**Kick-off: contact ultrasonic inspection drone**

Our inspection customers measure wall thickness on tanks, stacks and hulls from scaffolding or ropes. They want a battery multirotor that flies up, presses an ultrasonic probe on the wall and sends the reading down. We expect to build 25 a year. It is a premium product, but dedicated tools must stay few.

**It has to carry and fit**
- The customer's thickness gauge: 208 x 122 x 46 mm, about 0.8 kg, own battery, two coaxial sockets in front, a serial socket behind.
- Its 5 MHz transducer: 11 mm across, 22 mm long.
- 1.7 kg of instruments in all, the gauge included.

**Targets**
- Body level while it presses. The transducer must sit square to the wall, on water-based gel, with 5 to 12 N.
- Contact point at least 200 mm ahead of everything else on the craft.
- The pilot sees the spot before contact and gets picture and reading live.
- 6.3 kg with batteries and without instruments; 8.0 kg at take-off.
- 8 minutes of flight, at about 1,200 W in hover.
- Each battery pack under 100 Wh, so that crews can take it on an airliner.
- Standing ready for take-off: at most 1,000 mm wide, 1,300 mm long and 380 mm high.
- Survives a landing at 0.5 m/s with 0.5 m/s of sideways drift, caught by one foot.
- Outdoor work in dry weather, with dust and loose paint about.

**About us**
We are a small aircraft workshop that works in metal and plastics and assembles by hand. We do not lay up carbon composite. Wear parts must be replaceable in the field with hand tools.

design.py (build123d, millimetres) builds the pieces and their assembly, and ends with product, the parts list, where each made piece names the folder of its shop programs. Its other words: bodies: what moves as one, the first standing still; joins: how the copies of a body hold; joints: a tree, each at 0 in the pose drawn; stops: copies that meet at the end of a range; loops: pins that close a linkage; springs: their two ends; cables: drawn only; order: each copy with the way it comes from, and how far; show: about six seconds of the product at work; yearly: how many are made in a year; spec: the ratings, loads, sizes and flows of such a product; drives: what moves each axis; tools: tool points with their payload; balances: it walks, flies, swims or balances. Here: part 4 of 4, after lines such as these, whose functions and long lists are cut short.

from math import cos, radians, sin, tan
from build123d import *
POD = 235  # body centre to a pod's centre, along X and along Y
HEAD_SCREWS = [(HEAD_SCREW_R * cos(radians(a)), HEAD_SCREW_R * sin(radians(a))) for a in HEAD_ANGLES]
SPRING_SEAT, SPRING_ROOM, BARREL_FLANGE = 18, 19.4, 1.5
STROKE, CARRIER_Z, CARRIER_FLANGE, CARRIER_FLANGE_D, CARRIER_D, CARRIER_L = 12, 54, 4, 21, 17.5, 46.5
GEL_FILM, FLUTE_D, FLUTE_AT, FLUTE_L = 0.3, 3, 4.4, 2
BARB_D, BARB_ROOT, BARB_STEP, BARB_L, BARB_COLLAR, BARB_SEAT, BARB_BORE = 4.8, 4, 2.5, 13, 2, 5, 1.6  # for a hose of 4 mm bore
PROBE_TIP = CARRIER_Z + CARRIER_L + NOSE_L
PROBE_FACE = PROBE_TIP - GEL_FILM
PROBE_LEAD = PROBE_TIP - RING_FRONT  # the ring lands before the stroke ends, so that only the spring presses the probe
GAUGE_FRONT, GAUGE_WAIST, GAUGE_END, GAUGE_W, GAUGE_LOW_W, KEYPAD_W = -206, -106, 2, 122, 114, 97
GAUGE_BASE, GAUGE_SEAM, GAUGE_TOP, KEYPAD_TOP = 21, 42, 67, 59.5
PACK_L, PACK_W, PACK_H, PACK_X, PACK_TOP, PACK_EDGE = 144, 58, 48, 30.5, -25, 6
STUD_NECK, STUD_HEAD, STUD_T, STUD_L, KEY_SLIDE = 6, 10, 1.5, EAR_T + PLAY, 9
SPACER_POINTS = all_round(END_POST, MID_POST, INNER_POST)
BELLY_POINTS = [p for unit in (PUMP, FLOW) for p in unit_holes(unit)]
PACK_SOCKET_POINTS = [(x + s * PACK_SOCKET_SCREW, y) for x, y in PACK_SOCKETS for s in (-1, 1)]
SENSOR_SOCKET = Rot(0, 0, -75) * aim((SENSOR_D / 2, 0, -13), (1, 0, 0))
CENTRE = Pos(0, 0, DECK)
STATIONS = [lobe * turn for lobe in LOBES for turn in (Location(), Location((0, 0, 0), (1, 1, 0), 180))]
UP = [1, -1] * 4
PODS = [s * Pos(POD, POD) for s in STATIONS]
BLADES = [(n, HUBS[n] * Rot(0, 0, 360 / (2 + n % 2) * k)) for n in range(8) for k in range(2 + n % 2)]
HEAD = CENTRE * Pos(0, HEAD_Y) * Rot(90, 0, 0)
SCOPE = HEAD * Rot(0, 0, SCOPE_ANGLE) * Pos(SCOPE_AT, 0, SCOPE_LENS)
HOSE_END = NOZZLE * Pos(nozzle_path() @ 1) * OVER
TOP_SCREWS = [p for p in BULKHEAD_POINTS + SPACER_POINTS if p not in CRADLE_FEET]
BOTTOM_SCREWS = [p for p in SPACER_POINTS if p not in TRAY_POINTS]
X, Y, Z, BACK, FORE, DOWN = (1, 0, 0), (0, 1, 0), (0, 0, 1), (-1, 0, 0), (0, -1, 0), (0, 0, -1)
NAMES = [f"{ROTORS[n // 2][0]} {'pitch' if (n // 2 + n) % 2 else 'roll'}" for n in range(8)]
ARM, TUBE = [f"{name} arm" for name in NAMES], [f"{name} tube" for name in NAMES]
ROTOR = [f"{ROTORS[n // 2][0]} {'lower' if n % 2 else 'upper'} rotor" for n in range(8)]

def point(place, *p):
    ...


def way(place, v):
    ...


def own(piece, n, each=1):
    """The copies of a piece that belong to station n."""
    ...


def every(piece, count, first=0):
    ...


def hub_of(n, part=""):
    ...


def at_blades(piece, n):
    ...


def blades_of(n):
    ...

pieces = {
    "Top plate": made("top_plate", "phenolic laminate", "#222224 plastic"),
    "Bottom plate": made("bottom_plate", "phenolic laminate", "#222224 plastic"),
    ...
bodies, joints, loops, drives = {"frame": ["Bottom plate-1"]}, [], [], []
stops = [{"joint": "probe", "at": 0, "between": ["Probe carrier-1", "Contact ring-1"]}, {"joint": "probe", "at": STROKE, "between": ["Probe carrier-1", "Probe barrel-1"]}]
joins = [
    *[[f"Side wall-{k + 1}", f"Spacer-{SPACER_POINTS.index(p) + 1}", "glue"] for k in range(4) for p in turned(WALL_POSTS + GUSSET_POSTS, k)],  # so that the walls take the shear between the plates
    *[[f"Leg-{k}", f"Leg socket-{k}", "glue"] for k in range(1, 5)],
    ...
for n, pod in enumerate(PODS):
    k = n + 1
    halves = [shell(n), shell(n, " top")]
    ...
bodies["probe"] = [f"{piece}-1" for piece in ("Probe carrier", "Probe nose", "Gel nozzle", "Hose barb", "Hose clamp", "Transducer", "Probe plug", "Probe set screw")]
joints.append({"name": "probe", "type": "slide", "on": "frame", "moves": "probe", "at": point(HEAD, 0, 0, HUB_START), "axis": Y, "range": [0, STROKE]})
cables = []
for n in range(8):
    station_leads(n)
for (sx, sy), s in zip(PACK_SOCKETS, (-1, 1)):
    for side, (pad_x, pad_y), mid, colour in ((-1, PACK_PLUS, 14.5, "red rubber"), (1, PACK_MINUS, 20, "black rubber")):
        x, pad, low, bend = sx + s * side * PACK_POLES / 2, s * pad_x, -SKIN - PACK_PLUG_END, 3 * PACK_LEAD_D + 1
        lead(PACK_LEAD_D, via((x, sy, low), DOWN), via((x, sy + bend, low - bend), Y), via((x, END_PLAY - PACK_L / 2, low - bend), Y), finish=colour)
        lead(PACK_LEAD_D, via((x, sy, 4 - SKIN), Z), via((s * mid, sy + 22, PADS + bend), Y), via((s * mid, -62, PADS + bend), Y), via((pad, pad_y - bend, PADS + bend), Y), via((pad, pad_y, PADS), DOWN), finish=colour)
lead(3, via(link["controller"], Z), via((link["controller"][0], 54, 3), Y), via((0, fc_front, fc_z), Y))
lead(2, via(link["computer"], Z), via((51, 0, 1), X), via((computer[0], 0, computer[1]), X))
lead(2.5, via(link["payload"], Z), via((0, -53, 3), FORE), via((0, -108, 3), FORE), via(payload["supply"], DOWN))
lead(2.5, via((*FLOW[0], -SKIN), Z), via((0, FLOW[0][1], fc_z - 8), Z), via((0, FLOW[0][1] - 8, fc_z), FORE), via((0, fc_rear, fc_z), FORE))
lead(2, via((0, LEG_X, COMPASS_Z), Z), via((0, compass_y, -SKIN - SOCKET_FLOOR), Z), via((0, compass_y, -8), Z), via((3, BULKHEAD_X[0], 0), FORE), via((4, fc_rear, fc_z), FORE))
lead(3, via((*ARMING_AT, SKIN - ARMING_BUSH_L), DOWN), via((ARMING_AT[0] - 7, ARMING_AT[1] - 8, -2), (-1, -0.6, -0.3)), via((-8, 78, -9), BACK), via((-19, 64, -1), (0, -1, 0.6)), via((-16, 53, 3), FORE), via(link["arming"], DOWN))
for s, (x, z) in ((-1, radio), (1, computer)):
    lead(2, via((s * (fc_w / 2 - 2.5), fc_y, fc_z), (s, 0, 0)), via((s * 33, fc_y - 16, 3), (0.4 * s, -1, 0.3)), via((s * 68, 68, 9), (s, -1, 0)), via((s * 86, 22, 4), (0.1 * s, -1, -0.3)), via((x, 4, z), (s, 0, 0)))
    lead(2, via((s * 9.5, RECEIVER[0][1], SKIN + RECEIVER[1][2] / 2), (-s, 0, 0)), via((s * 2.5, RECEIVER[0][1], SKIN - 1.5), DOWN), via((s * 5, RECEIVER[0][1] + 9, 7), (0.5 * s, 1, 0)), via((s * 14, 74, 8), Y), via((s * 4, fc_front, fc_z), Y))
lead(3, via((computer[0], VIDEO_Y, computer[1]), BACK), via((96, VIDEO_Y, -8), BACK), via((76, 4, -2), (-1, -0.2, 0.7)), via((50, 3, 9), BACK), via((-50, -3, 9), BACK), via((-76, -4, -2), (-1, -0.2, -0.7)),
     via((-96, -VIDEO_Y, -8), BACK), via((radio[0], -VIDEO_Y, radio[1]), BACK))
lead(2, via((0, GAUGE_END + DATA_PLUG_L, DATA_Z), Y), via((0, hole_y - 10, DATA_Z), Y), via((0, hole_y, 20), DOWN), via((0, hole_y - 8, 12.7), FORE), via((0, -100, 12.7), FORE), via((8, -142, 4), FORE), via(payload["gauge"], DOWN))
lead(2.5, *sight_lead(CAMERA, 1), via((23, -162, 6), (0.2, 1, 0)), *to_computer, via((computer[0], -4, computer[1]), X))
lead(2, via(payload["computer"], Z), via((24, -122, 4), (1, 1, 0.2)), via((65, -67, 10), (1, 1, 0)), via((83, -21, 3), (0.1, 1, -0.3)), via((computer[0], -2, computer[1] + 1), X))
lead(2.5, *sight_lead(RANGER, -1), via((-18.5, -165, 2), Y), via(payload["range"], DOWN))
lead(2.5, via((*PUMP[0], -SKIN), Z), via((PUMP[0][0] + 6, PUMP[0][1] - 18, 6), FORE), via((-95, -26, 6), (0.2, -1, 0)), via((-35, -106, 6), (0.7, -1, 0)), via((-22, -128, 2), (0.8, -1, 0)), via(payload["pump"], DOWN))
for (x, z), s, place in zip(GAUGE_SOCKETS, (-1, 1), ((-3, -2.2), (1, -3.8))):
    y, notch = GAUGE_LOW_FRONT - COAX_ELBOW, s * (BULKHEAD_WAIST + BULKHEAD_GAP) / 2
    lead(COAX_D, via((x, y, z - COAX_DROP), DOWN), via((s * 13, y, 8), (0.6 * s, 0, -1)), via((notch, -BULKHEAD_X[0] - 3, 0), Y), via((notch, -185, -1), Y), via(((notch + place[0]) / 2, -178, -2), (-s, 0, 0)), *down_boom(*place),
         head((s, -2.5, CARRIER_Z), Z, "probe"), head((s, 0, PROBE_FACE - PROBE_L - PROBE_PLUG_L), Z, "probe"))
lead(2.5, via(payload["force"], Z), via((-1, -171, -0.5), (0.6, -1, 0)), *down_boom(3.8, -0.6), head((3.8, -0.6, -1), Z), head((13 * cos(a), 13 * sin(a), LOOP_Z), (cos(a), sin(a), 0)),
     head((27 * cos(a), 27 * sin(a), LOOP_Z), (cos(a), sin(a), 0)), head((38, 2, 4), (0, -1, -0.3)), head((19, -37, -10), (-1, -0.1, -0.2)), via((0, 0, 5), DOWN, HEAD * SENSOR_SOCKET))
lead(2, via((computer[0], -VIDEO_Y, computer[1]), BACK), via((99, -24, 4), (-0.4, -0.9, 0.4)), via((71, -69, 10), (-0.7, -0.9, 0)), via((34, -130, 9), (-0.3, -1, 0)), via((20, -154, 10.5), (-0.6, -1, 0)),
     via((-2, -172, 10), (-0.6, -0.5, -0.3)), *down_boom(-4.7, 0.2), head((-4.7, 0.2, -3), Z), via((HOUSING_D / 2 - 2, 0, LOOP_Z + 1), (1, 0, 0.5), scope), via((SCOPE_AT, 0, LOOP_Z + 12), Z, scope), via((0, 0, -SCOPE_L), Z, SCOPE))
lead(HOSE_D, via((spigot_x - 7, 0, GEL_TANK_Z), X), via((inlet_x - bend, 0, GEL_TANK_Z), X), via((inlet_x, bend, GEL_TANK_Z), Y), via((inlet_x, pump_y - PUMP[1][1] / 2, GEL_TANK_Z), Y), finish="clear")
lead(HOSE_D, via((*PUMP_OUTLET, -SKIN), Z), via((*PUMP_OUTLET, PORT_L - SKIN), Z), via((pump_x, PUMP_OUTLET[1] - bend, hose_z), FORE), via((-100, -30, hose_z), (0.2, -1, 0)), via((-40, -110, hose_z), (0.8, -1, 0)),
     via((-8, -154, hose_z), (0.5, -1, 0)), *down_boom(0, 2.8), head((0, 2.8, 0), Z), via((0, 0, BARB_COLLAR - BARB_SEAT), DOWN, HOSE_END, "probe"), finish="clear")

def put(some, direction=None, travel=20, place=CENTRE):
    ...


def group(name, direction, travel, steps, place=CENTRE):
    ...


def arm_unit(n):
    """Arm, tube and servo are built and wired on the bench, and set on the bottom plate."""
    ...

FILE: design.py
def leg_unit(k):
    steps = [put(f"Leg socket-{k}")] + [put("Sight bracket-1", DOWN, 45)] * (k == 4)
    return group(f"leg {k}", DOWN, 20, steps + group(f"leg tube {k}", DOWN, 45, [put(f"Leg-{k}"), *[put("Compass-1", DOWN, 130)] * (k == 2), put(f"Foot-{k}", DOWN, 45)]))


def half_pod(n):
    """A motor on its strap, with the other tube's eye on the stub: it drops on both tubes at once."""
    s, k, other = STATIONS[n], n + 1, (n ^ 1) + 1
    eye = group(f"{TUBE[n ^ 1]} eye", DOWN, 12, [put(f"Eye strap-{other}"), put([f"Pivot bearing outer-{other}", f"Pivot bearing inner-{k}"], DOWN, 10, s)], s)
    return group(f"{ROTOR[n]} mount", Z, 30, [put(f"Motor strap-{k}"), put([f"Motor {part}-{k}" for part in ("base", "stator", "bell", "cone")], Z, 10, s), put(own("Motor screw", n, 4), DOWN, 12, s),
                                              *eye, put(f"Pivot washer-{k}", DOWN, 5, s), put(f"Pivot screw-{k}", DOWN, 12, s)], s)


def propeller(n):
    s = STATIONS[n]
    nuts = [{"put": [f"Blade nut-{k + 1}"], "path": [[0, 0, -7 * UP[n]], [40 * c for c in way(b, Y)]]} for k, (m, b) in enumerate(BLADES) if m == n]
    return [put(hub_of(n), Z, 12, s), put(own("Hub screw", n, 2), Z, 15, s), put(blades_of(n), Z, 10, s), put(hub_of(n, " cap"), Z, 10, s), put(at_blades("Blade screw", n), Z, 15, s), *nuts]


# Every screw that ends in tapped metal gets medium threadlocker; the others have lock nuts.
order = [
    put("Bottom plate-1"), put(every("Grommet", 8), Z, 8),
    put(every("Spacer", len(SPACER_POINTS)), Z), put(every("Bottom screw", len(BOTTOM_SCREWS)), DOWN), put(every("Tray stud", 4), DOWN), put(every("Tray screw", 4), DOWN),
    put(every("Side wall", 4), Z, 35), put(every("Bulkhead", 4), Z),
    put(["Gel pump-1", "Flow sensor-1", *every("Pack socket", 2)], DOWN),
    put(every("Belly screw", len(PACK_SOCKET_POINTS + BELLY_POINTS)), Z),
    put("Tank saddle-1", DOWN), put(every("Saddle screw", 2), Z), put(every("Saddle nut", 2), DOWN, 8), put("Gel tank-1", DOWN, 30),
    put([*every("Speed controller", 8), "Damping pad-1", "Computer-1", "Radio-1"], Z, 35), put("Flight controller-1", Z, 35),
    put(every("Board screw", 8), DOWN), put(every("Board spacer", 8), Z), put(["Power board-1", "Payload board-1"], Z, 30), put(every("Board nut", 8), Z),
    *[step for k in range(1, 5) for step in leg_unit(k)], put(every("Leg screw", 16), DOWN),
    put(["Camera-1", "Rangefinder-1"], FORE, 25), put(every("Sight screw", 4)[0::2], BACK, 10), put(every("Sight screw", 4)[1::2], X, 10),
    *group("boom", FORE, 40, [put("Boom-1"), put("Boom bush-1", Y, 40), put("Boom tip-1", FORE, 25)]), put("Boom set screw-1", DOWN), put("Boom set screw-2", Z),
    *group("head", FORE, 40, [
        put("Force sensor-1"), put("Head socket-1", Y, 10), put(every("Sensor screw", 3), Y), put("Probe barrel-1", FORE), put("Probe spring-1", FORE, 55),
        *group("probe", FORE, 20, [put("Probe carrier-1"), put("Gel nozzle-1", Y, 55), put("Hose barb-1", Y, 10), put("Hose clamp-1", Y, 15), put("Probe nose-1", FORE, 10),
                                   *group("transducer", FORE, 40, [put("Transducer-1"), put("Probe plug-1", Y, 10)]), put("Probe set screw-1", DOWN, 10)]),
        put("Contact ring-1", FORE, 110), *[{"put": [f"Sensor screw-{k + 4}"], "path": [[0, -10, 0], [3 * x, 0, 3 * y]]} for k, (x, y) in enumerate(HEAD_SCREWS)], put("Sensor plug-1", Z, 10, HEAD * SENSOR_SOCKET),
        put("Probe camera-1", X, 10, SCOPE)]),
    put("Head screw-1", X), put("Head bolt-1", X), put("Head nut-1", BACK),
    *[step for n in range(8) for step in arm_unit(n)], put(every("Motor plug", 8), DOWN),
    # Every lead inside the body is plugged from above before the top plate closes it
    *group("top", Z, 20, [put("Top plate-1"), put(["Arming switch-1", *every("Satellite receiver", 2)], Z), put("Switch nut-1", DOWN, 10)]),
    put(every("Top screw", len(TOP_SCREWS)) + [screw for n in range(8) for screw in own("Servo screw", n, 4)[1 - n % 2::2]], Z),
    *[put(f"{piece}-{n + 1}", BACK, travel, STATIONS[n]) for n in range(8) for piece, travel in (("Pod plug", 62), ("Tube liner", 25))],
    *[step for n in range(8) for step in half_pod(n)], put(every("Strap bolt", 16), DOWN, 30), put(every("Strap nut", 16), Z, 10),
    *group("cradle", Z, 20, [put("Gauge cradle-1"), put(every("Fairing nut", 2), Y, 10), put(every("Fairing nut", 2, 2), Z, 10)]), put(every("Cradle screw", 4), Z),
    put([f"Gauge {part}-1" for part in ("case", "screen", "keys", "face")], Z, 30), put(every("Gauge screw", 2), FORE, 10), put(every("Coax plug", 2), FORE, 40), put("Data plug-1", Y, 8),
    put("Fairing-1", Z, 45), put(every("Fairing top screw", 2), Z), put("Fairing side screw-1", BACK), put("Fairing side screw-2", X),
    *[step for n in range(8) for step in propeller(n)],
    {"group": "cassette", "steps": [put("Battery tray-1"), {"put": every("Pack foam", 4), "path": [[0, 0, -10], [0, PACK_L + 10, 0]]}, put(every("Pack", 2), Y, PACK_L + 10), {"put": every("Cord", 2), "in_place": "tied"}]},
    {"put": ["@cassette"], "path": [[0, KEY_SLIDE, 0], [0, 0, -200]]}, put(every("Pack plug", 2), DOWN),
]


def aimed(pitch, roll, turns, twist=0, probe=0):
    """All pods tilted alike, or against each other by twist to yaw, while the rotors run."""
    move = {rotor: 360 * turns for rotor in ROTOR}
    for n, name in enumerate(NAMES):
        x, y, _ = point(PODS[n], 0, 0, 0)
        move[name] = pitch - twist * x / POD if name.endswith("pitch") else roll - twist * y / POD
    return {**move, "probe": probe}


product = {
    "name": "Contact ultrasonic inspection drone",
    "yearly": 25,
    "pieces": pieces,
    "bodies": bodies,
    "joins": joins,
    "joints": joints,
    "loops": loops,
    "drives": drives,
    "stops": stops,
    "springs": [{"copy": "Probe spring-1", "from": ["frame", point(HEAD, 0, 0, SPRING_SEAT)], "to": ["probe", point(HEAD, 0, 0, CARRIER_Z)]}],
    "cables": cables,
    "order": order,
    "tools": [{"on": "Transducer-1", "at": point(HEAD, 0, 0, PROBE_FACE), "payload_kg": 0}, {"on": "Gauge cradle-1", "at": point(CENTRE, 0, GAUGE_WAIST, GAUGE_BASE), "payload_kg": 1.7}],
    "balances": True,
    "show": [
        {"move": aimed(0, 0, 2), "seconds": 0.8, "steady": True},
        {"move": aimed(0, 45, 4), "seconds": 1},
        {"move": aimed(0, -45, 6), "seconds": 1.2},
        {"move": aimed(0, 0, 8, twist=25), "seconds": 1},
        {"move": aimed(45, 0, 10), "seconds": 1},
        {"move": aimed(30, 0, 12, probe=PROBE_LEAD), "seconds": 1},
        {"move": aimed(0, 0, 14), "seconds": 1},
    ],
    "spec": {"size": [900, 1145, 336], "grams": 6300, "volts": 22.8, "watts": 1200, "run_hours": 0.13,
             "flows": [{"of": "water-based gel", "bar": 3, "in": point(HOSE_END, 0, 0, BARB_L - BARB_SEAT - 1), "out": point(HEAD, 0, 0, PROBE_TIP - GEL_FILM / 2)}]},
}
